**Hand-over after the visit to the switch maker**

They build server and switch chassis with a row of fan bays. They need a hot-swap fan module that a technician can change while the system runs: one hand, no tools, and a glance must show whether it is home. They expect to take 100,000 a year.

**Bay.** The module slides in sideways to the airflow. The bay is 128.5 mm high and 50.5 mm along the airflow. From service face to connector tip we may use 165 mm. The roof is 1 mm sheet with 5 mm free above it, and they will punch it to suit us.

**Header.** Two rows of four 0.64 mm square pins, pitch 3.0, all one length, reaching 4 mm into the mating connector. Its centre is 46 mm above the bay's mid-height, midway along the airflow, and may be 0.7 mm out of place. Mating takes up to 40 N. The lines are 12 V (2.5 A at most), ground, 25 kHz speed control and tachometer, all plugged live.

**Fan.** Standard 120 x 120 x 38 mm frame, holes on a 105 mm square, because it must also bolt to their wind-tunnel fixture.

**Targets**
- Carry off 700 W at 15 K air rise; air 0 to 60 °C; day and night for five years.
- Disks sit close by: rotor balanced to G6.3, and no hard contact between fan and chassis.
- Hand force to seat or free it: 30 N at most. Whatever is gripped must stand a 50 N pull.
- Plastics to UL 94 V-0. A test finger pushed with 30 N on either face stays clear of the blades.
- 500 g at most.
- Works cost under 12 dollars.

**Our means.** Our own presses, tool room, stamping, ultrasonic welding and assembly line with balancers. Die casters, spring winders, rubber moulders, label printers, cable shops, and motor and connector makers are all within reach.

## Design

**What the bay and the heat ask for**

Carrying off 700 W at 15 K takes 700 / (1.06 x 1005 x 15) = 0.044 m³/s, or 44 l/s, with the air at 60 °C. A 120 x 38 fan of the 24 W class is rated at about 93 l/s in free air and 280 Pa at no flow. What pressure is left at 44 l/s needs the fan's curve, and the chassis' resistance has to be asked for. 24 W at 12 V is 2.0 A.

The loads are small but awkward: 40 N at an off-centre connector, 50 N at the grip and 30 N on a grille. The bay leaves 6 mm in front of and behind the fan for guard, gap and rubber.

**A fan inside a carrier, not a fan with a plug on it**

The cheapest layout moulds the fan frame, guards and latch as one body. It loses because the fan must fit a standard fixture and must not touch the chassis through hard plastic. So the fan is a complete unit, held on rubber in a carrier of 136 x 128 x 50.

A carrier of 1 mm steel is too heavy. Its walls weigh about 510 x 46 x 1 mm³ x 0.00785 = 184 g and two half-open faces 137 g. With about 220 g of motor and impeller, that passes 500 g before there is a fan frame. The carrier is therefore moulded in PC-ABS V0, which is tough enough for snaps and suits air at 60 °C.

It has four walls between two guards. Three walls are one shell; the fourth is a plate that carries the plug. The plate hangs on the fan's leads during assembly, so the plug is fitted in the open.

**Getting 40 N of plug past a 30 N hand**

A module pushed straight in needs the full 40 N, so it fails. A fixed grip with 25 mm of finger room and a 5 mm bar also fails on length: 147 + 30 = 177 mm against 165. A lever that folds into the service face solves both.

The handle turns on a pin 14 mm below the carrier's top. Two noses rise from it into slots that we ask to have punched in the bay's roof. With the noses bearing about 15.5 mm from the pivot and the hand at about 100 mm, the plug costs 40 x 15.5 / 100 = 6 N.

Closing the handle draws the module in over the last 7 mm. On opening, each nose's corner, 18.6 mm from the pivot, leaves a roof 14.5 mm up at 11.7 mm from the pivot, against 7.4 when shut. That is 4.3 mm of push, or 3.5 after 0.8 mm of play in the slots. The deepest contact overlaps its pin by 3.2 mm. Play in pivot and plug can use up the 0.3 left, so the ground contact may need a last pull by hand.

The handle is PBT-GF30 V0. With 20 N at the tip of a nose about 2.8 x 4.3 in section, the root sees about 8 MPa. Curved slots in its arms end on a second pin at 90°, where the noses are below the top wall and the handle serves as the grip.

**A latch that shows its state**

An orange slider in the handle's web has a finger opening of 18.6 x 21. It is moulded in an unfilled V-0 PBT, as acetal burns. Its bolt bites 1.6 mm behind the shell's wall and it travels 3.5 mm. Its spring gives 5 N at rest and 11 N at full travel (1.73 N/mm x 3 and 6.5 mm).

A torsion spring on the pivot pushes the freed handle out until the noses meet their slots, 0.8 x 109 / 15.5 = 5.6 mm at its end; the hand swings it on. Wound by 145° it gives about 60 N mm. At 90° it still gives over 20, against about 12 from the handle's weight. Away from their slots the noses meet the roof, so a module that is not home shows an open handle.

**A plug that floats and makes ground first**

The bought eight-way plug floats 1 mm each way in the plate. At nominal sizes that covers the header's 0.7 mm plus 0.25 mm of the module's own play in the bay. Solid ears on the plate's outer face take the mating force; the plate is ribbed round the plug and backed beside it by two legs of the shell's top wall.

The header's pins are all one length, so the stagger is in the plug. Ground overlaps by 3.2 mm, 12 V by 2.5 and the signals by 1.8. The plug's place, 46 mm above the middle, stops a module that is turned over.

**Guards: open to air, shut to fingers**

One moulding serves both faces, turned over for the inlet. That saves a tool, which serves the cost target. Its widest gap is 6.3 mm, between the disc and the first of five rings; the rings stand 6.2 mm apart. Ribs 3.3 mm deep stand behind the spokes.

The blades lie 14.3 mm behind the inlet face and 13.4 mm behind the outlet face. I estimate that the finger would enter a gap of 8.5 mm by 10.3 and that 30 N bend the grille by 2.5. That would leave 13.4 - 10.3 - 2.5 = 0.6 mm at the outlet, too thin to rest on two estimates. The finger's steeper taper is 37° across, so each millimetre off the gap keeps it out by at least 1 / (2 x tan 18.5°) = 1.5 mm. At 6.3 mm it enters 10.3 - 2.2 x 1.5 = 7.0 mm. The price is air: the closer rings cover about 6% more of the ring that the blades sweep.

**Closing the box without screws**

Screws or welding would also close it. Screws cost time on every module, and welding ends repair. Instead, hooks on the shell and plate catch ledges in windows of the guards with 0.7 mm of bite. Nubs on the guards stand close behind the walls, so that squeezing the module cannot easily free the hooks.

Eight EPDM bushes on the guards' pegs carry the fan. Each is squeezed from 4.6 to 4.0 mm, which also keeps the hooks tight. A baffle behind each guard stops 0.3 mm short of the fan and limits air leaking back.

**The fan**

The motor is bought as one unit with ball bearings for the five years, and with a driver that limits inrush and stands live plugging. Making it would mean winding and magnet work, which is not among our own means.

Frame and impeller are both PBT-GF30 V0, so they grow alike with heat and keep the tip gap of about 1 mm. Five blades pass four struts, so only one blade lines up with a strut at a time. The impeller is glued and pegged to the motor's can.

G6.3 at 5,500 rpm allows 6.3 / 576 = 0.011 mm of offset. On a rotor of about 120 g that is 1.3 g mm, which is trimmed with putty in ten pockets of the hub.

**How the pieces are made**

At 100,000 a year every rigid plastic piece is injection moulded. Guard, plug plate, slider and impeller are straight pulls. The shell parts in its middle with the pin holes in line of draw, and needs slides for the handle side and for the gap between the legs. The fan frame needs two slides for its waist, and the handle two for its cross holes.

The bushes are moulded rubber, the springs coiled and the label die cut. Motor, plug, contacts, screws, hinge pins and keeper pins are bought.

**Order of assembly**

1. Screw the motor into the frame, lay the leads, glue on the impeller and balance it.
2. Fit springs and slider to the handle and press in the two keeper pins.
3. Crimp the contacts, pass them through the plate's opening, fit them in the plug, clip it into the plate and stick on the label.
4. Slide the fan into the shell, set in the handle and slip in the two hinge pins.
5. Set the plate on the shell's lugs.
6. Press in four bushes on each face and snap on its guard, which also shuts in the hinge pins. Test current, speed and signals.

**Check against the brief**

- **No tools, state at a glance:** met, as a finger frees it and an unlatched handle stands 5.6 mm out.
- **One hand:** to be tested. The handle frees the module, but the hand must then shift to its body. If that fails, the handle needs a catch at 90°, as the module's weight folds it.
- **Bay:** met at nominal size, 128 x 50 in 128.5 x 50.5. The guard's moulding tolerance and about 0.3 mm of growth at 60 °C have to be added up against the 0.5 mm of height to spare. The noses stand highest when shut, 3.3 mm above the carrier, within the 6 mm of roof and room over it.
- **Length:** met, 147.2 mm of 165.
- **Header:** met for order of contact. Float is missed, as the 0.05 mm to spare doesn't cover moulding tolerances. What these add up to has to be worked out and the plate's opening widened by it, with the plug's ears and wings still covering its edges and the plug's lead-in, bought for 1 mm of float, still finding the pins. The signals' 1.8 mm of overlap leaves little for tolerances, which must be summed from the roof's slots to the pins.
- **Fan interface:** met, 120 x 120 x 38 with holes on 105. The motor's three screw heads stand 2.1 mm proud in the middle of the outlet, so the fixture must be open there, which the switch maker has to confirm.
- **Current:** met in running, 2.0 A of 2.5 on 5 A contacts. The motor maker has still to hold start and inrush to 2.5 A and confirm 25 kHz speed control.
- **Heat:** to be tested. The rating is for fans of this class and has not been worked out for these blades, and the guards' close rings take some of the air.
- **Temperature and five years:** to be tested, with the motor maker's bearing data and for creep of the hooks and rubber.
- **Balance:** to be tested on every fan.
- **No hard contact:** met at rest; only rubber and its own leads touch the fan. In running, the 0.3 mm to the baffles has to be tested.
- **Hand force:** to be tested. The plug's 6 N and the bolt's ramp, about 6 N, make 12 N before friction; freeing the slider takes 11 N.
- **50 N pull:** to be tested. It puts only 25 / (3 x 2.9) = 2.9 MPa on the pin hole in each arm, but the slider, which the finger pulls, and its keeper pins have to be worked out.
- **V-0:** not shown yet. The PC-ABS, the PBT and the plug's PA6 are V-0 grades, but must keep that rating at their thinnest, 1 mm or less at the blades' tips; rubber, label film and leads still need V-0 grades. The slider's PBT may slide less freely than acetal and has to be tried dry in the handle.
- **Test finger:** to be tested. By estimate 14.3 - 7.0 - 2.5 = 4.8 mm remain at the inlet and 13.4 - 7.0 - 2.5 = 3.9 at the outlet. The grille's bend has still to be measured.
- **Mass:** met, about 420 g of 500.
- **Cost:** not costed; parts, moulding and assembly have to be added up against 12 dollars. The shared guard, the snaps and the bought motor serve it.

Some weak spots stay open. Carried by the handle alone, the module hangs askew, so it must be offered to the bay by its body. Under side load I estimate that the hooks keep only about 0.3 mm of bite; if tolerances use that up, the barbs must grow. Nothing is sealed, so some air leaks back round the fan, which the heat test must include. Repair means lifting each hook with a blade.

The model below still has the 1 mm float, which holds up its release.

design.py (build123d, millimetres) builds the pieces and their assembly, and ends with product, the parts list, where each made piece names the folder of its shop programs. Its other words: bodies: what moves as one, the first standing still; joins: how the copies of a body hold; joints: a tree, each at 0 in the pose drawn; after: joints that move first; holds_by: the pair that keeps a setting, or hand, or load; stops: copies that meet at the end of a range; springs: their two ends; cables: drawn only; order: each copy with the way it comes from, and how far; show: about six seconds of the product at work; part_of: the larger machine; yearly: how many are made in a year; spec: the ratings, loads, sizes and flows of such a product; tools: tool points with their payload.

FILE: design.py
"""Hot-swap fan module: a 120 x 38 axial fan in a snap-together carrier with a cam handle."""
import math

from build123d import *


# Carrier, about the fan's centre: air flows toward -y, the module plugs in toward +x
WIDTH, DEPTH, HEIGHT = 136, 50, 128
WALL, PLAY, DRAFT, CORNER = 2, 0.2, 0.5, 2.5
RIM_SIDE, RIM_TOP, RIM_H = 2.1, 1.8, 5
SIDE_X = WIDTH / 2 - RIM_SIDE - PLAY  # outer face of both side walls
SIDE_Y = DEPTH / 2 - WALL - PLAY  # their edges, behind the guards
FLOOR_Z, FLOOR_T = HEIGHT / 2 - RIM_TOP - 0.1, 1.6  # outer face and thickness of the bottom wall
TOP_Y = DEPTH / 2 - RIM_H - PLAY  # edges of the top wall, between the rims
SOLE_T, SOLE_TO = 0.7, -15  # the bottom wall is thicker where it carries the catch
HOOK_PITCH, HOOK_L, BARB, WINDOW_W = 51, 18.5, 0.9, 3.6
BARB_PITCH, BARB_L = 47, 8  # barbs stand clear of the stiff corners, so that wall and rim can give
TAB_X, TAB_L, TAB_T = -38, 14.5, 1.1
BRIDGE_Z = 60.6  # underside of the top wall where it carries the handle
TONGUE_FROM, TONGUE_TO, TONGUE_W = -22, 62.7, 30
LUG_Y, LUG_Z, LUG_WINDOW = 13.3, 54, 7

# Guard
DISC_D, RING_D, RING_STEP, RINGS, BAR = 45, 59.6, 16.4, 5, 2  # gaps of 6.3 and 6.2 keep the test finger off the blades
MOUTH_D, MOUTH_W, MOUTH_H = 136, 116, 119
SPOKES, SPOKE = 8, [(19.5, -8), (42, 1.5), (53.6, 9.3), (62, 9.5)]  # the bend lies under the fourth ring
SPOKE_RIB_H, RING_RIB_H = 3.3, 1.2  # behind the bars, against a finger's push
GATE_PITCH, GATE_PIP = 110, 1.6
GATES = [(0, 0), *((x * GATE_PITCH / 2, y * GATE_PITCH / 2) for x in (-1, 1) for y in (-1, 1))]
PEG_D, MOUNT_D, MOUNT_SQUEEZE, FAN_GAP = 3, 6.5, 0.6, 0.3  # the fan touches only the rubber mounts on the pegs
BAFFLE_W, BAFFLE_H, BAFFLE_T = 119.6, 121, 1.4
SPACER_X, SPACER_L, SPACER_H = 3, 10, 3
RIB = 1.3  # ribs of the guards, the plug plate and the handle

# Handle, about its pivot
PIVOT = Vector(-62.1, 0, 50)
STOP_R, SWING = 14, 90  # the second hinge pin stands this far under the first, and a curved slot in each arm ends on it
PIN_D, PIN_L = 3, 45  # the hinge pins are shut in by the guards
KEEPER_D, KEEPER_L, KEEPER_WALL = 2, 28, 0.2
HANDLE_L, HANDLE_W, ARM, END_BAR, HANDLE_RIB_PITCH = 109, 23.4, 3, 6.5, 24
GRIP_W, GRIP_Z, NECK_Z = 28, -68, -52  # it widens toward the free end, for the finger
FACE_X = -SIDE_X - WALL - PIVOT.X  # outer face of the web
NOTCH_X, SLOT_X = -61, -48.5  # the top wall ends between the slots, and in them
TOP_Z = HEIGHT / 2 - PIVOT.Z
NOSE_FROM, NOSE_TO, NOSE_H, HEEL = 3.1, 7.4, TOP_Z + 3.3, 19
HANDLE_FRONT = [(FACE_X, -HANDLE_L), (FACE_X, 7), (-3, 11), (NOSE_FROM, TOP_Z - 0.1),
                (NOSE_FROM, NOSE_H - 0.5), (NOSE_FROM + 0.5, NOSE_H)]
CHEEK_Y, CHEEK, EYE_R = HANDLE_W / 2 + 0.3, 4.2, 3.3

# Handle spring, wound on the first hinge pin: one leg lies behind the second pin, the other pushes the web open
WIRE, COIL_R, COIL_PITCH, COILS, LEG, WIND_UP = 0.8, 2.2, 0.9, 11, 15.5, SWING + 55
PIN_LEG = math.degrees(math.asin((COIL_R + (PIN_D + WIRE) / 2) / STOP_R))  # each leg's slant from the upright
WEB_LEG = math.degrees(math.asin((-FACE_X - WALL - WIRE / 2 - COIL_R) / LEG))
WRAP = 360 * COILS + 180 + PIN_LEG - WEB_LEG

# Slider, about the lower edge of its outer face
FINGER_W, FINGER_L, FINGER_LIP, LOOP_WALL, SLIDER_T = 18.6, 21, 3, 1.5, 7.2
LOOP_W, LOOP_L = FINGER_W + 2 * LOOP_WALL, FINGER_L + FINGER_LIP + 2 * LOOP_WALL
TAIL_W, TAIL_L, TRAVEL = 7.2, 16, 3.5
BOLT_W, BOLT_L, BOLT_X, BOLT_BITE, BOLT_RAMP = 12, 5.5, 4.3, 1.6, 2
SLIDER_Z = END_BAR - HANDLE_L
CATCH_Z = PIVOT.Z + SLIDER_Z - BOLT_L + BOLT_BITE
KEEPERS = [Vector(FACE_X + SLIDER_T + PLAY + KEEPER_D / 2, 0, SLIDER_Z + z + LOOP_WALL) for z in (0, LOOP_L)]
SLIDER_SPRING = dict(wire=0.5, outer=3.6, active_coils=12, free_length=16, fitted_length=13)
SPRING_AT = Vector(FACE_X + WALL + PLAY + SLIDER_SPRING["outer"] / 2, 0, SLIDER_Z + LOOP_L + 0.05)

# Plug: two-row 3.0 mm blind-mate series, for square pins of 0.64 that reach 4 into its silos
PLUG_Z, PITCH, SILO, SILO_L = 46, 3, 2.5, 7
PLUG_W, PLUG_H, PLUG_OUT, PLUG_IN, FLOAT = 7.4, 13.4, 6.5, 12, 1
EAR_Z, EAR_OUT, EAR_WIDTHS = 10, 3.4, {1: 16, -1: 12}
WING_Y, WING_T, WING_H = 6.5, 0.9, 9
CONTACT_W, CONTACT_L, STAGGER = 1.9, 14, 0.7
CONTACT_X = PLUG_OUT + SILO_L - 0.8 - CONTACT_L
# 12 V, ground, PWM, tachometer: ground makes first and breaks last, the two signals make last
CONTACTS = [Pos(CONTACT_X - rank * STAGGER, y * PITCH / 2, z * PITCH / 2) for rank, y, z in ((1, 1, 1), (0, 1, 3), (2, -1, 1), (2, -1, 3))]
LABEL_W, LABEL_L, LABEL_R, LABEL_Z, FILM = 12, 63, 1.5, -4, 0.1

# Fan 120 x 38, holes on a 105 square; z runs from its outlet face toward the inlet
FAN, FAN_T, HOLE_PITCH, HOLE_D = 120, 38, 105, 4.4
STAND_OFF = (DEPTH - FAN_T) / 2 - WALL  # from a guard's back to the fan
FLANGE, THROAT_D, THROAT_WALL = 3.5, 115.6, 2
BASE_D, BASE_H = 46, 4.5
STRUTS, STRUT_ANGLE, STRUT_OFFSET, STRUT_W = 4, -74, 11, 4.4
STRUT_PLANE = Plane.XY.rotated((0, 0, STRUT_ANGLE))
CHANNEL_W, CHANNEL_H, LEAD_D, LEAD_PITCH, PAD_X = 8.2, 3, 1.7, 2, 13
LEAD_TABS = [(35, -1), (44, 1), (50, -1)]  # along the strut, and the side
HUB_D, HUB_Z, HUB_WALL, SPRUE_D = 46, 7, 1.8, 2.5
POCKETS, POCKET_R, POCKET_H = 10, 15, 2.2  # for balancing putty
BLADES, TIP_D, BLADE_PHASE = 5, 113.6, -27
# trailing to leading edge: angle at the root, angle at the tip, height of the middle, thickness along the axis at root and tip
BLADE_ROWS = [(0, 10, 8.2, 1.6, 1), (11, 23, 14.5, 3, 1.7), (25, 39, 21.5, 3.2, 2), (37, 53, 26, 2.8, 1.9), (48, 65, 29, 1.4, 1)]

# Motor, in the fan's heights
CAN_D, CAN_BORE, CAN_TOP, SHAFT_D = 42, 35, 28.3, 4
KEY_D, KEY_R, KEYS = 3, 13, 4  # holes in the can's face, which the hub's pegs enter
FOOT_D, SPIGOT_D = 28, 12
SCREW_D, SCREW_L, SCREW_R, SCREWS = 2.5, 6, 10.5, 3
SCREW_PLACES = PolarLocations(SCREW_R, SCREWS).local_locations
BOARD_D, BOARD_Z, BOARD_T = 44, 4.8, 1
LEAD_PADS = [(PAD_X, STRUT_OFFSET + (k - 1.5) * LEAD_PITCH) for k in range(4)]  # red, black, blue, yellow

UP = (Align.CENTER, Align.CENTER, Align.MIN)


def span(x0, x1, y0, y1, mode=Mode.ADD):
    """A rectangle between its edges."""
    with Locations(((x0 + x1) / 2, (y0 + y1) / 2)):
        Rectangle(abs(x1 - x0), abs(y1 - y0), mode=mode)


def outline(*points):
    with BuildLine() as line:
        Polyline(*points, close=True)
    return Face(line.wire())


def turned(*profile):
    """A solid of revolution about z from (radius, z) corners."""
    with BuildPart() as body:
        with BuildSketch(Plane.XZ):
            add(outline(*profile))
        revolve(axis=Axis.Z)
    return body.part


def sleeve(outer, bore, length, z=0):
    return turned((bore / 2, z), (outer / 2, z), (outer / 2, z + length), (bore / 2, z + length))


def drafted(sketch, depth, angle):
    """A sketch extruded toward -z, with draft on all its sides."""
    prisms = extrude(sketch, depth, dir=(0, 0, -1), mode=Mode.PRIVATE).solids()
    return [s.draft(s.faces().filter_by(Plane.XY, reverse=True), Plane.XY, angle) for s in prisms]


def guard_room():
    """The room inside the guard's rim."""
    with BuildPart() as room:
        with BuildSketch(Plane.XY.offset(-RIM_H)):
            RectangleRounded(WIDTH - 2 * RIM_SIDE, HEIGHT - 2 * RIM_TOP, 0.5)
        extrude(amount=RIM_H - WALL, taper=DRAFT)
    return room.part


def make_guard():
    """Its outer face lies on z = 0. Turned over, the same moulding closes the inlet."""
    baffle_h, nub = STAND_OFF - FAN_GAP, SIDE_X - WALL - 0.15
    with BuildSketch() as spoke:
        with BuildLine() as path:
            sweep_out = ThreePointArc(*SPOKE[:3])
            TangentArc(*SPOKE[2:], tangent=sweep_out % 1)
        SlotArc(path.wire(), BAR)
    rings = [Circle(d / 2 + BAR / 2) - Circle(d / 2 - BAR / 2) for d in (RING_D + k * RING_STEP for k in range(RINGS))]
    with BuildSketch() as spider:  # the spokes and a ring behind the disc's edge
        with PolarLocations(0, SPOKES):
            add(spoke.sketch)
        Rectangle(MOUTH_W + 2, MOUTH_H + 0.6, mode=Mode.INTERSECT)
        Circle(DISC_D / 2 - 0.3)
        Circle(DISC_D / 2 - 0.3 - BAR, mode=Mode.SUBTRACT)
    with BuildSketch() as openings:
        Circle(MOUTH_D / 2)
        Rectangle(MOUTH_W, MOUTH_H, mode=Mode.INTERSECT)
        add(rings, mode=Mode.SUBTRACT)
        Circle(DISC_D / 2, mode=Mode.SUBTRACT)
        add(spider.sketch, mode=Mode.SUBTRACT)
    with BuildSketch() as baffle:  # stiffens the frame and bars the air's way round the fan
        Rectangle(BAFFLE_W, BAFFLE_H)
        Rectangle(BAFFLE_W - 2 * BAFFLE_T, BAFFLE_H - 2 * BAFFLE_T, mode=Mode.SUBTRACT)
    with BuildPart() as guard:
        with BuildSketch(Plane.XY.offset(-RIM_H)):
            RectangleRounded(WIDTH, HEIGHT, CORNER)
        extrude(amount=RIM_H, taper=DRAFT)
        fillet(guard.edges().group_by(Axis.Z)[-1], 0.5)
        add(guard_room(), mode=Mode.SUBTRACT)
        with BuildSketch(Plane.XY.offset(-RIM_H)):  # spacer tab in the shell's relief
            span(SPACER_X - SPACER_L / 2, SPACER_X + SPACER_L / 2, HEIGHT / 2 - RIM_TOP, HEIGHT / 2)
        extrude(amount=-SPACER_H, taper=1)
        add(drafted(openings.sketch, WALL, -4), mode=Mode.SUBTRACT)
        with Locations((0, 0, -WALL)):
            add(drafted(spider.sketch, SPOKE_RIB_H, -1))
            for ring in rings[:-1]:
                add(drafted(ring, RING_RIB_H, -1))
        with BuildSketch():  # windows: the rim behind each is the ledge for a barb
            with GridLocations(2 * (SIDE_X + BARB + 0.1) - WINDOW_W, HOOK_PITCH, 2, 3):
                Rectangle(WINDOW_W, HOOK_L + 2 * PLAY)
            span(TAB_X - TAB_L / 2 - PLAY, TAB_X + TAB_L / 2 + PLAY, FAN / 2 + PLAY, HEIGHT / 2 - 1.4)
        extrude(amount=-WALL, mode=Mode.SUBTRACT)
        with Locations((0, 0, -WALL)):
            add(drafted(baffle.sketch, baffle_h, -DRAFT))
        with BuildSketch(Plane.XZ):  # two nubs back each side wall, so that its barbs stay caught; their ramps meet its edge while the barbs still bend it in
            add(outline((0, 0), (nub + 0.1, 0), (nub, -WALL - 1.3), (nub - 1.1, -WALL - baffle_h), (0, -WALL - baffle_h)))
        ramp = extrude(amount=HOOK_PITCH, both=True, mode=Mode.PRIVATE)
        with BuildSketch(Plane.XY.offset(-WALL)):
            for y in (-HOOK_PITCH / 2, HOOK_PITCH / 2):
                span(MOUTH_W / 2 + 1, nub + 1, y - RIB / 2, y + RIB / 2)
        nubs = ramp & extrude(amount=-baffle_h, taper=1, mode=Mode.PRIVATE)
        add(nubs)
        with Locations((-0.1, 0)):  # draft leaves the shell's wall thinner at its edge than the plug plate
            add(nubs, rotation=(0, 0, 180))
        with BuildSketch(Plane.XY.offset(-WALL)):  # pegs for the fan's mounts
            with GridLocations(HOLE_PITCH, HOLE_PITCH, 2, 2):
                Circle(PEG_D / 2)
        extrude(amount=-STAND_OFF - FLANGE, taper=DRAFT)
        chamfer(guard.edges().group_by(Axis.Z)[0].sort_by(SortBy.LENGTH)[-4:], 0.3)
        with Locations(*GATES):  # gate dimples
            add(turned((GATE_PIP / 2, 0), (GATE_PIP / 2 + 0.1, -0.5), (1.2, -0.5), (1.7, 0)), mode=Mode.SUBTRACT)
    return guard.part


def make_mount():
    """Rubber bush between a guard's peg and the fan's hole, before it is squeezed; z = 0 lies on the fan's face."""
    bore, tight, high = PEG_D / 2 - 0.1, HOLE_D / 2 + 0.05, STAND_OFF + MOUNT_SQUEEZE
    return turned((bore, -high), (MOUNT_D / 2, -high), (MOUNT_D / 2, 0), (tight, 0), (tight, FLANGE - 0.6), (tight - 0.3, FLANGE), (bore, FLANGE))


def hooks():
    """The six snap hooks on the edges of the +x side wall; the fan's mounts keep the guards' ledges against their barbs."""
    catch, tip = DEPTH / 2 - WALL, DEPTH / 2 - PLAY
    with BuildPart() as row:
        with BuildSketch(*[Plane.XY.offset(k * HOOK_PITCH) for k in (-1, 0, 1)]):
            span(SIDE_X - WALL + PLAY, SIDE_X, SIDE_Y - 1, tip)
        extrude(amount=HOOK_L / 2, both=True)
        with BuildSketch(*[Plane.XY.offset(k * BARB_PITCH) for k in (-1, 0, 1)]):
            add(outline((SIDE_X, catch), (SIDE_X + BARB, catch), (SIDE_X + BARB, catch + 0.2), (SIDE_X, tip)))
        extrude(amount=BARB_L / 2, both=True)
        mirror(about=Plane.XZ)
    return row.part


def handle_outline(grow, rise=0):
    """Seen from the handle's side, about the pivot."""
    head, grip = HANDLE_W / 2 + grow, GRIP_W / 2 + grow
    half = [(grip, -HANDLE_L - 5), (grip, GRIP_Z + rise), (head, NECK_Z + rise), (head, NOSE_H + 5)]
    return outline(*half, *[(-y, z) for y, z in reversed(half)])


def handle_bay():
    """The drafted room between the cheeks, and the noses' slots in the top wall."""
    root, under, eye = CHEEK_Y - ARM - 0.6, BRIDGE_Z - 0.5, PIVOT.X + EYE_R + PLAY
    with BuildPart() as room:
        with BuildSketch(Plane.YZ.offset(-WIDTH / 2)):
            with Locations((0, PIVOT.Z)):
                add(handle_outline(CHEEK_Y - HANDLE_W / 2 + 0.15, rise=2))
        extrude(amount=WIDTH / 4, taper=DRAFT)
        with BuildSketch(Plane.XZ):  # the slots' ends slope with the noses' path
            add(outline((-WIDTH / 2, -HEIGHT / 2), (-SIDE_X, -HEIGHT / 2), (-SIDE_X, CATCH_Z), (eye, CATCH_Z), (eye, under), (SLOT_X + 2.6, under),
                        (SLOT_X, HEIGHT / 2), (SLOT_X, HEIGHT / 2 + 2), (-WIDTH / 2, HEIGHT / 2 + 2)))
        extrude(amount=DEPTH / 2, both=True, mode=Mode.INTERSECT)
        with BuildSketch(Plane.XY.offset(under)):
            add(outline((NOTCH_X, 0.15 - root), (SLOT_X + 3, -root), (SLOT_X + 3, root), (NOTCH_X, root - 0.15)))
        extrude(amount=10, mode=Mode.SUBTRACT)
    return room.part


def leg_gap():
    """Room for the plug between the tongue's two legs."""
    half = LUG_Y - LUG_WINDOW / 2 + PLAY
    with BuildPart() as gap:
        with BuildSketch(Plane.YZ.offset(FAN / 2)):
            span(-half, half, PLUG_Z, HEIGHT / 2 - WALL - 0.1)
        extrude(amount=8, taper=-1)
    return gap.part


def make_shell():
    """Top, handle side and bottom in one, open toward the plug plate."""
    left, inner, top, plate = -WIDTH / 2, WALL + 0.1 - SIDE_X, HEIGHT / 2, SIDE_X - WALL
    leg, tip, bridge_end = plate - WALL, SIDE_X - 0.3, TAB_X + TAB_L / 2 + 1
    low, high = LUG_Z - LUG_WINDOW / 2, LUG_Z + LUG_WINDOW / 2
    # the tongue's legs back the plug plate, and their forked lugs fill its windows, so that the tongue's tip can neither rise nor sink
    legs = [(leg - 1.5, top - WALL), (leg, top - WALL - 1.5), (leg, low - 1.5), (plate, low - 1.5), (plate, low),
            (tip, low + 0.3), (tip, low + WALL), (plate, low + WALL), (plate, high - WALL), (tip, high - WALL), (tip, high - 0.3),
            (plate, high), (plate, top - 2.5), (TONGUE_TO, top - 1.5), (TONGUE_TO, top)]
    with BuildPart() as shell:
        with BuildSketch(Plane.XZ) as section:
            add(outline((left, -FLOOR_Z), (plate, -FLOOR_Z), (plate, FLOOR_T - FLOOR_Z), (inner, FLOOR_T - FLOOR_Z), (inner, BRIDGE_Z),
                        (bridge_end, BRIDGE_Z), (bridge_end + 4, top - WALL), *legs, (left, top)))
            fillet(section.vertices().group_by(Axis.Y)[-1].sort_by(Axis.X)[0], CORNER)
            fillet(section.vertices().group_by(Axis.Y)[1].sort_by(Axis.X)[0], WALL / 2)
        extrude(amount=SIDE_Y, both=True, taper=DRAFT)
        with BuildSketch(Plane.XZ):
            add(outline((-SIDE_X, 1 - FLOOR_Z), (-SIDE_X, -FLOOR_Z - SOLE_T), (SOLE_TO - 5, -FLOOR_Z - SOLE_T), (SOLE_TO + 5, 1 - FLOOR_Z)))
        extrude(amount=TOP_Y, both=True, taper=DRAFT)
        for side in (1, -1):
            with BuildSketch(Plane.XZ.offset(side * CHEEK_Y)):  # cheek
                span(-SIDE_X, -FAN / 2 - 0.5, CATCH_Z, top - 1)
            extrude(amount=side * CHEEK, taper=1)
            with BuildSketch(Plane.XZ.offset(side * CHEEK_Y)):  # it deepens round the pins, between the fan's flanges
                with Locations((PIVOT.X, PIVOT.Z - STOP_R)):
                    Circle(EYE_R)
                span(PIVOT.X, PIVOT.X + EYE_R, PIVOT.Z - STOP_R, top - 1)
            extrude(amount=side * (CHEEK - 0.6), taper=1)
            with BuildSketch(Plane.XZ.offset(side * SIDE_Y)):  # tab: at the top for the outlet guard, at the bottom for the inlet guard
                edge = BRIDGE_Z + 0.25 if side > 0 else 0.25 - FLOOR_Z
                span(TAB_X - TAB_L / 2, TAB_X + TAB_L / 2, edge, edge + TAB_T)
            extrude(amount=side * (WALL - 0.1))
            with BuildSketch(Plane.XZ.offset(side * TOP_Y)):  # room for the guard's rim
                span(left - 1, 0, top - WALL, top + 1)
            extrude(amount=side * RIM_H, taper=-1, mode=Mode.SUBTRACT)
            with BuildSketch(Plane.XZ.offset(side * TONGUE_W / 2)):  # relief beside the tongue
                span(TONGUE_FROM, WIDTH / 2, PLUG_Z, top + 1)
            extrude(amount=side * 10, taper=-1, mode=Mode.SUBTRACT)
        with BuildSketch(Plane.YZ.offset(-SIDE_X)):  # the side wall is set back round the cheeks
            Rectangle(DEPTH, HEIGHT + 2)
            span(-TOP_Y, TOP_Y, top - CORNER - 1, top + 1, Mode.SUBTRACT)
            for side in (1, -1):
                span(side * CHEEK_Y, side * (CHEEK_Y + CHEEK), -top, top, Mode.SUBTRACT)
        extrude(amount=left + SIDE_X, mode=Mode.SUBTRACT)
        add(handle_bay(), mode=Mode.SUBTRACT)
        add(leg_gap(), mode=Mode.SUBTRACT)
        add(hooks(), rotation=(0, 0, 180))
        with BuildSketch(Plane.XZ):  # pin holes
            with Locations((PIVOT.X, PIVOT.Z), (PIVOT.X, PIVOT.Z - STOP_R)):
                Circle(PIN_D / 2)
        extrude(amount=CHEEK_Y + CHEEK, both=True, mode=Mode.SUBTRACT)
    return shell.part

def make_plug_plate():
    """Its outer face lies on x = 0."""
    with BuildPart() as plate:
        with BuildSketch(Plane.YZ):
            span(-SIDE_Y, SIDE_Y, -FLOOR_Z, FLOOR_Z)
            span(-TONGUE_W / 2, TONGUE_W / 2, 0, HEIGHT / 2 - 0.3)
        extrude(amount=-WALL)
        with BuildSketch(Plane.YZ.offset(-WALL)):  # ribs that frame the plug and take its mating force
            apart, rung = 2 * LUG_Y - LUG_WINDOW - RIB, LUG_Z + 5
            with GridLocations(apart, 0, 2, 1):
                Rectangle(RIB, 2 * rung + RIB)
            with Locations((0, rung), (0, PLUG_Z - EAR_Z - 1)):
                Rectangle(apart, RIB)
        extrude(amount=-2.8, taper=1)
        with BuildSketch(Plane.YZ):
            with Locations((0, PLUG_Z)):
                Rectangle(PLUG_W + 2 * FLOAT, PLUG_H + 2 * FLOAT)
            span(-3.5, 3.5, PLUG_Z, PLUG_Z + EAR_Z + 1.7)  # notch over the plug
            with Locations((-LUG_Y, LUG_Z), (LUG_Y, LUG_Z)):
                Rectangle(LUG_WINDOW, LUG_WINDOW)
        extrude(amount=-WALL, mode=Mode.SUBTRACT)
        with BuildSketch(Plane.YZ):  # V rib under the plug
            with Locations((0, PLUG_Z - 16.5)):
                add(outline((-1, 0), (1, 0), (8, 5), (6, 5), (0, 1.2), (-6, 5), (-8, 5)))
        extrude(amount=BARB)
        with Locations((-SIDE_X, 0, 0)):
            add(hooks())
    return plate.part

def handle_holes(length):
    """It turns on one pin until its slots end on another, and grips the two that keep the slider in."""
    with BuildPart() as holes:
        with BuildSketch(Plane.XZ):
            Circle((PIN_D + PLAY) / 2)
            with BuildLine() as path:
                CenterArc((0, 0), STOP_R, -90 - math.degrees(PLAY / STOP_R), SWING)
            SlotArc(path.wire(), PIN_D + 2 * PLAY)
            with Locations(*[(at.X, at.Z) for at in KEEPERS]):
                Circle(KEEPER_D / 2)
        extrude(amount=length / 2, both=True)
    return holes.part


def make_handle():
    """About its pivot, closed: a web between two arms that end in the noses."""
    back, end, deep = FACE_X + WALL, CATCH_Z - PIVOT.Z + 0.8, KEEPERS[0].X + 3.5
    with BuildPart() as handle:
        with BuildSketch(Plane.XZ):
            add(outline(*HANDLE_FRONT, (NOSE_TO - 0.4, NOSE_H - 0.05), (NOSE_TO, NOSE_H - 0.5), (NOSE_TO, TOP_Z - 0.1), (HEEL - 2.5, 8.3),
                        (HEEL, 3), (HEEL, -3.5), (HEEL - 4, -13), (deep, -40), (deep, end + 0.3), (back, end), (back, -HANDLE_L)))
            with Locations((-PIVOT.X, -PIVOT.Z)):  # the arms pass round the fan
                Circle(THROAT_D / 2 + THROAT_WALL + 0.7, mode=Mode.SUBTRACT)
        extrude(amount=GRIP_W / 2, both=True)
        with BuildSketch(Plane.YZ.offset(FACE_X)):
            add(handle_outline(0))
        extrude(amount=HEEL - FACE_X, taper=DRAFT, mode=Mode.INTERSECT)
        with BuildSketch(Plane.YZ.offset(back)):
            add(handle_outline(-ARM))
        extrude(amount=HEEL - back, taper=-DRAFT, mode=Mode.SUBTRACT)
        with BuildSketch(Plane.YZ.offset(FACE_X)):  # the web ends short of the top wall
            span(ARM - HANDLE_W / 2, HANDLE_W / 2 - ARM, HANDLE_FRONT[1][1], NOSE_H)
        extrude(amount=WALL, mode=Mode.SUBTRACT)
        with BuildSketch(Plane.YZ.offset(FACE_X)):  # the window's ends stop the slider
            span(-FINGER_W / 2, FINGER_W / 2, SLIDER_Z, SLIDER_Z + LOOP_L + TRAVEL + 0.04)
        extrude(amount=WALL, taper=-DRAFT, mode=Mode.SUBTRACT)
        with BuildSketch(Plane.YZ.offset(back)):
            seat = SPRING_AT.Z + SLIDER_SPRING["fitted_length"]
            span(-1.7, 1.7, seat, seat + WALL)  # the spring's post
        extrude(amount=SLIDER_SPRING["outer"], taper=DRAFT)
        with BuildSketch(Plane.YZ.offset(back)):
            with Locations(*[(0, -k * HANDLE_RIB_PITCH) for k in (1, 2)]):
                Rectangle(HANDLE_W - 2, RIB)
        extrude(amount=4, taper=1)
        add(handle_holes(GRIP_W), mode=Mode.SUBTRACT)
    return handle.part


def handle_spring_path():
    """About the coil's middle, with the handle shut: from the leg behind the pin to the leg on the web."""
    length = COIL_PITCH * WRAP / 360
    coil = Pos(0, 0, -length / 2) * Rot(0, 0, -PIN_LEG) * Helix(COIL_PITCH, length, COIL_R).edge()
    first, last = (Vector(0, LEG).rotate(Axis.Z, angle - PIN_LEG) for angle in (0, WRAP))
    return [Edge.make_line(coil @ 0 - first, coil @ 0), coil, Edge.make_line(coil @ 1, coil @ 1 + last)]


def make_handle_spring():
    path = handle_spring_path()
    with BuildPart() as spring:
        with BuildSketch(Plane(path[0] @ 0, z_dir=path[0] % 0)):
            Circle(WIRE / 2)
        sweep(path=Wire(path), is_frenet=True)
    return spring.part


def finger_hole():
    with BuildPart() as hole:
        with BuildSketch(Plane.YZ.offset(WALL + PLAY)):
            with Locations((0, LOOP_L / 2)):
                RectangleRounded(FINGER_W, FINGER_L + FINGER_LIP, 0.15)
        extrude(amount=SLIDER_T - WALL - PLAY, taper=-DRAFT)
    return hole.part


def make_slider():
    """A finger loop that runs between the handle's web and two pins, with the bolt below it and the spring's trough above."""
    front, lip, trough = Plane.YZ.offset(WALL + PLAY), FINGER_W / 2 - PLAY, SLIDER_SPRING["outer"] / 2 + 0.25
    with BuildPart() as slider:
        with BuildSketch(front):
            with Locations((0, LOOP_L / 2)):
                RectangleRounded(LOOP_W, LOOP_L, 1.5)
            span(-TAIL_W / 2, TAIL_W / 2, LOOP_L - 1, LOOP_L + TAIL_L)
        extrude(amount=SLIDER_T - WALL - PLAY, taper=-DRAFT)
        with BuildSketch(front):  # lips in the window; the finger hooks behind the upper one to pull the handle out
            span(-lip, lip, 0, LOOP_WALL)
            span(-lip, lip, LOOP_WALL + FINGER_L, LOOP_L)
        extrude(amount=-WALL - PLAY)
        with BuildSketch(front):
            span(-trough, trough, LOOP_L + 0.05, LOOP_L + TAIL_L + 1)
        extrude(amount=SLIDER_SPRING["outer"] + PLAY, taper=DRAFT, mode=Mode.SUBTRACT)
        with BuildSketch(Plane.XZ):
            add(outline((BOLT_X, 1), (BOLT_X, -BOLT_L), (BOLT_X + 0.4, -BOLT_L), (SLIDER_T, BOLT_RAMP - BOLT_L), (SLIDER_T, 1)))
        bolt = extrude(amount=BOLT_W / 2, both=True, mode=Mode.PRIVATE)
        with BuildSketch(Plane.YZ.offset(BOLT_X)):
            Rectangle(BOLT_W - 0.2, 3 * BOLT_L)
        add(bolt & extrude(amount=SLIDER_T - BOLT_X, taper=-1, mode=Mode.PRIVATE))
        add(finger_hole(), mode=Mode.SUBTRACT)
    return slider.part


def make_slider_spring():
    wire, outer = SLIDER_SPRING["wire"], SLIDER_SPRING["outer"]
    return sleeve(outer, outer - 2 * wire, SLIDER_SPRING["fitted_length"])


def make_hinge_pin():
    with BuildPart() as pin:
        Cylinder(PIN_D / 2, PIN_L, align=UP)
        chamfer(pin.edges().filter_by(GeomType.CIRCLE), PIN_D / 10)
    return pin.part


def make_keeper_pin():
    """A slotted spring pin as it sits in its holes, about its middle; the slot faces away from the slider."""
    with BuildPart() as pin:
        with BuildSketch():
            Circle(KEEPER_D / 2)
            Circle(KEEPER_D / 2 - KEEPER_WALL, mode=Mode.SUBTRACT)
            span(0, KEEPER_D, -0.12, 0.12, Mode.SUBTRACT)
        extrude(amount=KEEPER_L / 2, both=True)
    return pin.part


def make_plug():
    """It mates toward +x, and is pushed into the panel from outside; x = 0 is the panel's outer face."""
    cavities = GridLocations(PITCH, PITCH, 2, 4).local_locations
    side, catch = PLUG_W / 2, -WALL - 0.1
    with BuildPart() as plug:
        with BuildSketch(Plane.YZ.offset(-PLUG_IN)):
            RectangleRounded(PLUG_W, PLUG_H, 0.4)
        extrude(amount=PLUG_IN + PLUG_OUT)
        with BuildSketch(Plane.YZ.offset(PLUG_OUT)):
            with Locations(*cavities):
                RectangleRounded(SILO, SILO, 0.5)
        extrude(amount=SILO_L)
        chamfer(plug.edges().group_by(Axis.X)[-1], 0.4)
        for way, width in EAR_WIDTHS.items():  # solid ears bear on the panel's face and take the mating force
            ear = [(0.1, EAR_Z - 2.3), (EAR_OUT, EAR_Z - 2.3), (EAR_OUT, EAR_Z - 1.4), (0.8, EAR_Z), (0.1, EAR_Z)]
            with BuildSketch(Plane.XZ):
                add(outline(*[(x, way * z) for x, z in ear]))
            extrude(amount=width / 2, both=True)
            with BuildSketch(Plane.XZ):
                span(0.1, EAR_OUT, 0, way * (EAR_Z - 2))
            extrude(amount=side - 0.4, both=True)
            wing = [(-PLUG_IN, side - 0.5), (1 - PLUG_IN, side - 0.5), (1 - PLUG_IN, side), (catch, WING_Y - WING_T), (catch, WING_Y), (-PLUG_IN, side + 0.7)]
            with BuildSketch():  # a wing springs out behind the panel, and stands on its back when the plug is pulled
                add(outline(*[(x, way * y) for x, y in wing]))
            extrude(amount=WING_H / 2, both=True)
        with BuildSketch(Plane.YZ.offset(-PLUG_IN)):
            with Locations(*cavities):
                Rectangle(1.1, 1.1)
        extrude(amount=PLUG_IN + PLUG_OUT + SILO_L, mode=Mode.SUBTRACT)
        with BuildSketch(*[Plane(place.position + (CONTACT_L, 0, 0), (0, 1, 0), (1, 0, 0)) for place in CONTACTS]):  # each cavity ends at its contact's depth
            Rectangle(CONTACT_W, CONTACT_W)
        extrude(amount=-PLUG_IN - CONTACT_X - CONTACT_L, mode=Mode.SUBTRACT)
    return plug.part


def make_contact():
    with BuildPart() as contact:  # crimp socket
        with BuildSketch(Plane.YZ):
            Rectangle(CONTACT_W, CONTACT_W)
        extrude(amount=CONTACT_L)
        with BuildSketch(Plane.YZ.offset(CONTACT_L)):
            Rectangle(0.64, 0.64)
        extrude(amount=-4, mode=Mode.SUBTRACT)
    return contact.part


def make_label():
    with BuildPart() as label:
        with BuildSketch():
            RectangleRounded(LABEL_W, LABEL_L, LABEL_R)
        extrude(amount=FILM)
    return label.part


def waist():
    """The room between the fan's flanges, drafted toward both sides."""
    reach = FAN / 2 + 1
    outer = FLANGE - 0.01 * reach
    with BuildPart() as room:
        with BuildSketch(Plane.XZ):
            add(outline((0, FLANGE), (reach, outer), (reach, FAN_T - outer), (0, FAN_T - FLANGE), (-reach, FAN_T - outer), (-reach, outer)))
        extrude(amount=reach, both=True)
        Cylinder(THROAT_D / 2 + THROAT_WALL, FAN_T, align=UP, mode=Mode.SUBTRACT)
    return room.part


def tab_windows():
    """Openings in the lead channel's floor, behind the three tabs that hold the leads."""
    with BuildPart() as windows:
        with BuildSketch(STRUT_PLANE.offset(1)):
            for x, side in LEAD_TABS:
                edge = STRUT_OFFSET + side * CHANNEL_W / 2
                span(x - 1.5, x + 1.5, edge, edge - side * 2)
        extrude(amount=BASE_H - 1)
    return windows.part


def make_fan_frame():
    throat, base, pilot = THROAT_D / 2, BASE_D / 2, (SPIGOT_D + PLAY) / 2
    with BuildPart() as passage:
        add(turned((0, 0), (throat + 3, 0), (throat, FLANGE - 0.5), (throat, BASE_H), (throat + 0.3, FAN_T - FLANGE + 0.5), (throat + 3, FAN_T), (0, FAN_T)))
        with BuildSketch():
            Rectangle(FAN - 2.2, FAN - 2.2)
        extrude(amount=FAN_T, mode=Mode.INTERSECT)
    with BuildPart() as struts:
        for k in range(STRUTS):
            width = STRUT_W if k else CHANNEL_W + 2.6
            with BuildSketch(STRUT_PLANE.rotated((0, 0, 360 / STRUTS * k)).offset(BASE_H)):
                span(10, FAN / 2 + 5, STRUT_OFFSET - width / 2, STRUT_OFFSET + width / 2)
            extrude(amount=-BASE_H, taper=2)
        with BuildSketch():
            Rectangle(FAN - 1, FAN - 1)
            Circle(BASE_D / 2 - 1, mode=Mode.SUBTRACT)
        extrude(amount=BASE_H, mode=Mode.INTERSECT)
    with BuildPart() as frame:
        with BuildSketch(Plane.XY.offset(FAN_T / 2)):
            size = FAN + (FAN_T - 2 * FLANGE) * math.tan(math.radians(DRAFT))  # the flanges are FAN across at their widest
            RectangleRounded(size, size, (size - HOLE_PITCH) / 2)
        extrude(amount=FAN_T / 2, both=True, taper=DRAFT)
        with GridLocations(HOLE_PITCH, HOLE_PITCH, 2, 2):
            Hole(HOLE_D / 2)
        add(passage.part, mode=Mode.SUBTRACT)
        add(struts.part)
        add(waist(), mode=Mode.SUBTRACT)
        add(turned((pilot, 0), (base - 0.1, 0), (base, BASE_H), (base - 1.5, BASE_H), (base - 1.6, WALL), (pilot, WALL)))
        with BuildSketch(STRUT_PLANE):  # for the motor's screws
            with Locations(*SCREW_PLACES):
                Circle(SCREW_D / 2 + PLAY)
        extrude(amount=WALL, mode=Mode.SUBTRACT)
        with BuildSketch(STRUT_PLANE) as channel:  # lead channel
            span(PAD_X - 2.5, FAN, STRUT_OFFSET - CHANNEL_W / 2, STRUT_OFFSET + CHANNEL_W / 2)
        extrude(amount=CHANNEL_H, mode=Mode.SUBTRACT)
        with BuildSketch():  # the leads pass through the flange here
            add(channel.sketch)
            Circle(throat + THROAT_WALL, mode=Mode.SUBTRACT)
        extrude(amount=FLANGE, mode=Mode.SUBTRACT)
        add(tab_windows(), mode=Mode.SUBTRACT)
        extrude(tab_windows().faces().group_by(Axis.Z)[0], 1)
    return frame.part


def make_motor_stator():
    """Foot, centring spigot, driver board and windings as one; its inside is left undrawn."""
    foot, stack, top = FOOT_D / 2, CAN_BORE / 2 - 0.5, CAN_TOP - WALL - 1
    with BuildPart() as stator:
        add(turned((0, 0.3), (SPIGOT_D / 2, 0.3), (SPIGOT_D / 2, WALL), (foot, WALL), (foot, BOARD_Z + BOARD_T + 2), (stack, BOARD_Z + BOARD_T + 2),
                   (stack, top), (SHAFT_D / 2 + 0.05, top), (SHAFT_D / 2 + 0.05, WALL), (0, WALL)))
        add(sleeve(BOARD_D, FOOT_D - 1, BOARD_T, BOARD_Z))
        with BuildSketch(Plane.XY.offset(WALL)):
            with Locations(*SCREW_PLACES):
                Circle(SCREW_D / 2)
        extrude(amount=SCREW_L, mode=Mode.SUBTRACT)
    return stator.part


def make_motor_rotor():
    """Can, magnet and shaft as one."""
    r, bore, shaft, ceiling = CAN_D / 2, CAN_BORE / 2, SHAFT_D / 2, CAN_TOP - WALL
    with BuildPart() as rotor:
        add(turned((0, WALL + 0.1), (shaft, WALL + 0.1), (shaft, ceiling), (bore, ceiling), (bore, HUB_Z + 0.5), (r, HUB_Z + 0.5),
                   (r, CAN_TOP - 1), (r - 1, CAN_TOP), (0, CAN_TOP)))
        with Locations((0, 0, CAN_TOP)):
            with PolarLocations(KEY_R, KEYS):
                Hole(KEY_D / 2, WALL)
    return rotor.part


def make_screw():
    """Pan head; z = 0 is the face that bears on the work."""
    r = SCREW_D / 2
    with BuildPart() as screw:
        add(turned((0, -SCREW_L), (r - 0.3, -SCREW_L), (r, 0.3 - SCREW_L), (r, 0), (SCREW_D, 0), (SCREW_D, 0.9), (1.45, 2.1), (0, 2.1)))
        with BuildSketch(Plane.XY.offset(2.1)):
            Rectangle(2.6, 0.6)
            Rectangle(0.6, 2.6)
        extrude(amount=-1.2, mode=Mode.SUBTRACT)
    return screw.part


def blade_section(angles, root_z, tip_z, overrun=0):
    """An upright section from inside the hub's wall to the tip; each z is (lower, upper)."""
    root, tip = (Vector(r, 0).rotate(Axis.Z, BLADE_PHASE + a) for r, a in zip((HUB_D / 2 - 1.2, TIP_D / 2), angles))
    beyond = (tip - root).normalized() * overrun
    root, tip = root - beyond, tip + beyond
    return Wire.make_polygon([root + (0, 0, root_z[0]), tip + (0, 0, tip_z[0]), tip + (0, 0, tip_z[1]), root + (0, 0, root_z[1])])


def under_blade():
    """The room between a blade's middle and the outlet."""
    return Solid.make_loft([blade_section(angles, (HUB_Z - 1, z), (HUB_Z - 1, z), 2) for *angles, z, _, _ in BLADE_ROWS])


def hub_room():
    """Room for the motor's can: it centres at the top, and its draft holds the glue."""
    r = CAN_D / 2 + 0.02
    return turned((0, HUB_Z), (r + 0.3, HUB_Z), (r, CAN_TOP - 0.6), (r - 0.6, CAN_TOP), (0, CAN_TOP))


def make_impeller():
    """Glued and keyed on the motor's can, then balanced there with putty in the pockets of its face."""
    face, r, lean = CAN_TOP + HUB_WALL, HUB_D / 2, 0.3
    top = face + POCKET_H
    blade = Solid.make_loft([blade_section(angles, (z - root / 2, z + root / 2), (z - tip / 2, z + tip / 2))
                             for *angles, z, root, tip in BLADE_ROWS])
    with BuildPart() as impeller:
        add(turned((0, HUB_Z), (r, HUB_Z), (r - lean, top), (0, top)))
        fillet(impeller.edges().sort_by(Axis.Z)[-1], 0.8)
        pad = under_blade() & turned((0, HUB_Z), (r + 0.2, HUB_Z), (r + 0.2 + lean, top), (0, top))  # gives the hub its draft under a blade
        with PolarLocations(0, BLADES):
            add(blade)
            add(pad)
        add(hub_room(), mode=Mode.SUBTRACT)
        with BuildSketch(Plane.XY.offset(top)):  # pockets round a sunken middle with the sprue's stub
            Circle(r - lean - 1.5)
            Circle(POCKET_R, mode=Mode.SUBTRACT)
            with PolarLocations(0, POCKETS // 2, 0, 180):
                Rectangle(HUB_D, 1, mode=Mode.SUBTRACT)
            Circle(POCKET_R - 1.1)
            Circle(SPRUE_D / 2, mode=Mode.SUBTRACT)
        extrude(amount=-POCKET_H, mode=Mode.SUBTRACT)
        with BuildSketch(Plane.XY.offset(CAN_TOP)):
            with PolarLocations(KEY_R, KEYS):
                Circle(KEY_D / 2 - 0.1)
        extrude(amount=-1.6, taper=1)
    return impeller.part


CENTRE = Location((0, 0, HEIGHT / 2))
OUTLET = CENTRE * Location((0, -FAN_T / 2, 0), (-90, 0, 0))
MOTOR = OUTLET * Rot(0, 0, STRUT_ANGLE)
HANDLE = CENTRE * Pos(PIVOT)
PLUG = CENTRE * Pos(SIDE_X, 0, PLUG_Z)
INLET = CENTRE * Location((0, FAN_T / 2, 0), (90, 0, 0))
ACROSS = Rot(90, 0, 0)

if __name__ == "__main__":
    guard, mount, contact, screw = make_guard(), make_mount(), make_contact(), make_screw()
    assembly = Compound(children=[
        CENTRE * make_shell(),  # Shell-1
        CENTRE * Location((0, -DEPTH / 2, 0), (90, 0, 0)) * guard,  # Guard-1
        CENTRE * Location((0, DEPTH / 2, 0), (-90, 0, 0)) * guard,  # Guard-2
        CENTRE * Pos(SIDE_X, 0, 0) * make_plug_plate(),  # Plug plate-1
        CENTRE * Location(Plane.YZ.offset(SIDE_X)) * Pos(0, LABEL_Z) * make_label(),  # Label-1
        PLUG * make_plug(),  # Plug-1
        *[PLUG * place * contact for place in CONTACTS],  # Contact
        HANDLE * make_handle(),  # Handle-1
        *[HANDLE * Pos(0, PIN_L / 2, z) * ACROSS * make_hinge_pin() for z in (0, -STOP_R)],  # Hinge pin
        HANDLE * ACROSS * make_handle_spring(),  # Handle spring-1
        HANDLE * Pos(FACE_X, 0, SLIDER_Z) * make_slider(),  # Slider-1
        HANDLE * Pos(SPRING_AT) * make_slider_spring(),  # Slider spring-1
        *[HANDLE * Pos(at) * ACROSS * make_keeper_pin() for at in KEEPERS],  # Keeper pin
        OUTLET * make_fan_frame(),  # Fan frame-1
        *[face * hole * mount for face in (OUTLET, INLET) for hole in GridLocations(HOLE_PITCH, HOLE_PITCH, 2, 2)],  # Mount
        MOTOR * make_motor_stator(),  # Motor stator-1
        OUTLET * make_motor_rotor(),  # Motor rotor-1
        *[MOTOR * place * Rot(180, 0, 0) * screw for place in SCREW_PLACES],  # Screw
        OUTLET * make_impeller(),  # Impeller-1
    ])


def point(place, *xyz):
    return [round(v, 2) for v in (place * Pos(*xyz)).position]


def lead(k, colour):
    """From its pad along the strut, over the flange and through the fan's open corner to its contact."""
    x, y = LEAD_PADS[k]
    angle = math.radians(-STRUT_ANGLE)
    out, depth = [math.cos(angle), 0, math.sin(angle)], CHANNEL_H - LEAD_D / 2 - 0.1
    crest = (FAN / 2 + 0.6 + y * math.cos(angle)) / math.sin(angle)
    end = PLUG * CONTACTS[k]
    return {"d": LEAD_D, "finish": f"{colour} plastic", "through": [
        ["carrier", point(MOTOR, x, y, BOARD_Z), [0, -1, 0]], ["carrier", point(MOTOR, x + 2.5, y, depth), out],
        ["carrier", point(MOTOR, crest - 3, y, depth), out], ["carrier", point(MOTOR, crest, y, FLANGE + 2), [0, 1, 0]],
        ["carrier", point(PLUG, -PLUG_IN - 3, *tuple(CONTACTS[k].position)[1:]), [1, 0, 0]], ["carrier", point(end, 0, 0, 0), [1, 0, 0]]]}


def moulded(folder, material="PC-ABS V0", finish="#26292d plastic"):
    return {"folder": folder, "material": material, "finish": finish}


CONNECTOR = "blind-mate plug 2 x 4, pitch 3.0, with four staggered crimp contacts, 5 A, float 1"
# Its driver limits inrush and current, cuts off a stalled rotor, and bears a reversed supply and live signal leads; its rotor comes balanced.
FAN_MOTOR = "outer-rotor fan motor 42 x 28, ball bearings, hot-swap driver with PWM and tachometer, 12 V 24 W 5500 rpm, for 197 CFM 280 Pa"
SPRING_FOOT = point(HANDLE, SPRING_AT)
PIN_TIP, WEB_TIP = (point(HANDLE * ACROSS, handle_spring_path()[k] @ end) for k, end in ((0, 0), (2, 1)))
product = {
    "name": "Hot-swap fan module 120 x 38",
    "yearly": 100000,
    "part_of": "server or switch chassis",

    "pieces": {
        "Shell": moulded("shell"),
        "Guard": moulded("guard"),
        "Plug plate": moulded("plug_plate"),
        "Handle": moulded("handle", "PBT-GF30 V0"),
        "Slider": moulded("slider", "PBT V0", "#d9622b plastic"),
        "Fan frame": moulded("fan_frame", "PBT-GF30 V0", "black plastic"),
        "Impeller": moulded("impeller", "PBT-GF30 V0", "black plastic"),
        "Mount": moulded("mount", "rubber EPDM", "black rubber"),
        "Label": {"folder": "label", "material": "PET", "finish": "white plastic"},
        "Slider spring": {"folder": "slider_spring", "material": "spring steel", "finish": "steel"},
        "Handle spring": {"folder": "handle_spring", "material": "spring steel", "finish": "steel"},
        "Motor stator": {"bought": FAN_MOTOR, "material": "aluminium, electrical steel, copper and FR4", "finish": "green", "grams": 99,
                         "threads": [{"male": False, "d": SCREW_D, "pitch": 0.45, "from": point(place, 0, 0, WALL), "to": point(place, 0, 0, WALL + SCREW_L)}
                                     for place in SCREW_PLACES]},
        "Motor rotor": {"bought": FAN_MOTOR, "material": "steel", "finish": "zinc steel", "grams": 75},
        "Screw": {"bought": f"ISO7045 M{SCREW_D}x{SCREW_L}"},
        "Hinge pin": {"bought": f"ISO2338 {PIN_D}x{PIN_L}"},
        "Keeper pin": {"bought": f"slotted spring pin ISO 13337 {KEEPER_D} x {KEEPER_L}, light duty", "material": "spring steel", "finish": "steel", "grams": 0.25},
        "Plug": {"bought": CONNECTOR, "material": "PA6 V0", "finish": "#33363a plastic", "grams": 2},
        "Contact": {"bought": CONNECTOR, "material": "phosphor bronze", "finish": "tin", "grams": 0.15},
    },
    "bodies": {
        "carrier": ["Shell-1"],
        "handle": ["Handle-1", "Keeper pin-1", "Keeper pin-2", "Slider spring-1", "Handle spring-1"],
        "slider": ["Slider-1"],
        "rotor": ["Impeller-1", "Motor rotor-1"],
    },
    "joins": [
        *[[f"Guard-{k}", wall, "snap"] for k in (1, 2) for wall in ("Shell-1", "Plug plate-1")],
        ["Plug-1", "Plug plate-1", "snap"], ["Label-1", "Plug plate-1", "glue"],
        *[[f"Keeper pin-{k}", "Handle-1", "press"] for k in (1, 2)],
        *[[f"Mount-{k}", "Fan frame-1", "press"] for k in range(1, 9)],
        ["Impeller-1", "Motor rotor-1", "glue"],
    ],

    "joints": [
        {"name": "rotor", "type": "hinge", "on": "carrier", "moves": "rotor", "at": point(CENTRE, 0, 0, 0), "axis": [0, 1, 0]},
        {"name": "handle", "type": "hinge", "on": "carrier", "moves": "handle", "at": point(HANDLE, 0, 0, 0), "axis": [0, 1, 0],
         "range": [0, SWING], "after": {"slider": TRAVEL}, "holds_by": ["Slider-1", "Shell-1"]},
        {"name": "slider", "type": "slide", "on": "handle", "moves": "slider", "at": SPRING_FOOT, "axis": [0, 0, 1], "range": [0, TRAVEL]},
    ],
    "stops": [{"joint": "handle", "at": 0, "between": ["Handle-1", "Shell-1"]}, {"joint": "handle", "at": SWING, "between": ["Handle-1", "Hinge pin-2"]},
              *[{"joint": "slider", "at": at, "between": ["Slider-1", "Handle-1"]} for at in (0, TRAVEL)]],
    "springs": [{"copy": "Slider spring-1", "from": ["slider", SPRING_FOOT], "to": ["handle", point(HANDLE * Pos(SPRING_AT), 0, 0, SLIDER_SPRING["fitted_length"])]},
                {"copy": "Handle spring-1", "from": ["carrier", PIN_TIP], "to": ["handle", WEB_TIP]}],
    "cables": [lead(k, colour) for k, colour in enumerate(("#d8304f", "black", "#2a78b8", "#e0d04a"))],
    "order": [
        {"group": "fan", "steps": [
            {"put": ["Fan frame-1"]}, {"put": ["Motor stator-1", "Motor rotor-1"], "from": [0, 1, 0], "travel": 45},
            {"put": [f"Screw-{k + 1}" for k in range(SCREWS)], "from": [0, -1, 0], "travel": 15},
            {"put": ["Impeller-1"], "from": [0, 1, 0], "travel": 40}]},  # then run on the balancer and trimmed with putty to G6.3, 1.3 g mm
        {"group": "handle", "steps": [
            {"put": ["Handle-1"]}, {"put": ["Slider spring-1", "Handle spring-1"], "from": [1, 0, 0], "travel": 30},
            {"put": ["Slider-1"], "from": [1, 0, 0], "travel": 20},
            {"put": ["Keeper pin-1", "Keeper pin-2"], "from": [0, -1, 0], "travel": 35}]},
        {"group": "plate", "steps": [  # the contacts are crimped to the motor's leads first, and the plate hangs on these
            {"put": ["Plug plate-1"]}, {"put": ["Plug-1", *[f"Contact-{k}" for k in range(1, 5)]], "from": [1, 0, 0], "travel": 25},
            {"put": ["Label-1"], "from": [1, 0, 0], "travel": 20}]},
        {"put": ["Shell-1"]},
        {"put": ["@fan"], "path": [[1.5, 0, 0], [0, -60, 0]]},  # its flange passes beside the cheeks
        {"put": ["@handle"], "path": [[-0.1, 0, 0], [0, 0, BOLT_BITE + PLAY], [-35, 0, 0]]},
        {"put": ["Hinge pin-1", "Hinge pin-2"], "from": [0, -1, 0], "travel": 55},
        {"put": ["@plate"], "from": [1, 0, 0], "travel": 25},
        {"put": [f"Mount-{k}" for k in range(5, 9)], "from": [0, 1, 0], "travel": 15},
        {"put": ["Guard-2"], "from": [0, 1, 0], "travel": 25},
        {"put": [f"Mount-{k}" for k in range(1, 5)], "from": [0, -1, 0], "travel": 15},
        {"put": ["Guard-1"], "from": [0, -1, 0], "travel": 25},
    ],
    "show": [
        {"move": {"slider": TRAVEL}, "seconds": 0.5}, {"move": {"handle": SWING}, "seconds": 1.2},
        {"move": {"handle": 0}, "seconds": 1.2}, {"move": {"slider": 0}, "seconds": 0.3},
        {"move": {"rotor": 1440}, "seconds": 3, "steady": True},
    ],
    "spec": {
        "size": [WIDTH / 2 + SIDE_X + PLUG_OUT + SILO_L, DEPTH, HEIGHT / 2 + PIVOT.Z + NOSE_H], "grams": 420, "volts": 12, "watts": 24,
        "mates": [["Fan frame-1", "fan 120"]],
        "swap": {"pull": [-1, 0, 0], "grip": "Handle-1", "release": "slider", "tools": False},  # freed, the handle springs out to be gripped
        "air": {"in": [0, 1, 0], "watts": 700, "rise": 15},
        "loads": [{"on": "Plug-1", "newtons": 40, "way": [-1, 0, 0]}, {"joint": "handle", "newtons": 50}],
        "amps": {f"Contact-{k}": 2 for k in (1, 2)},
    },
}
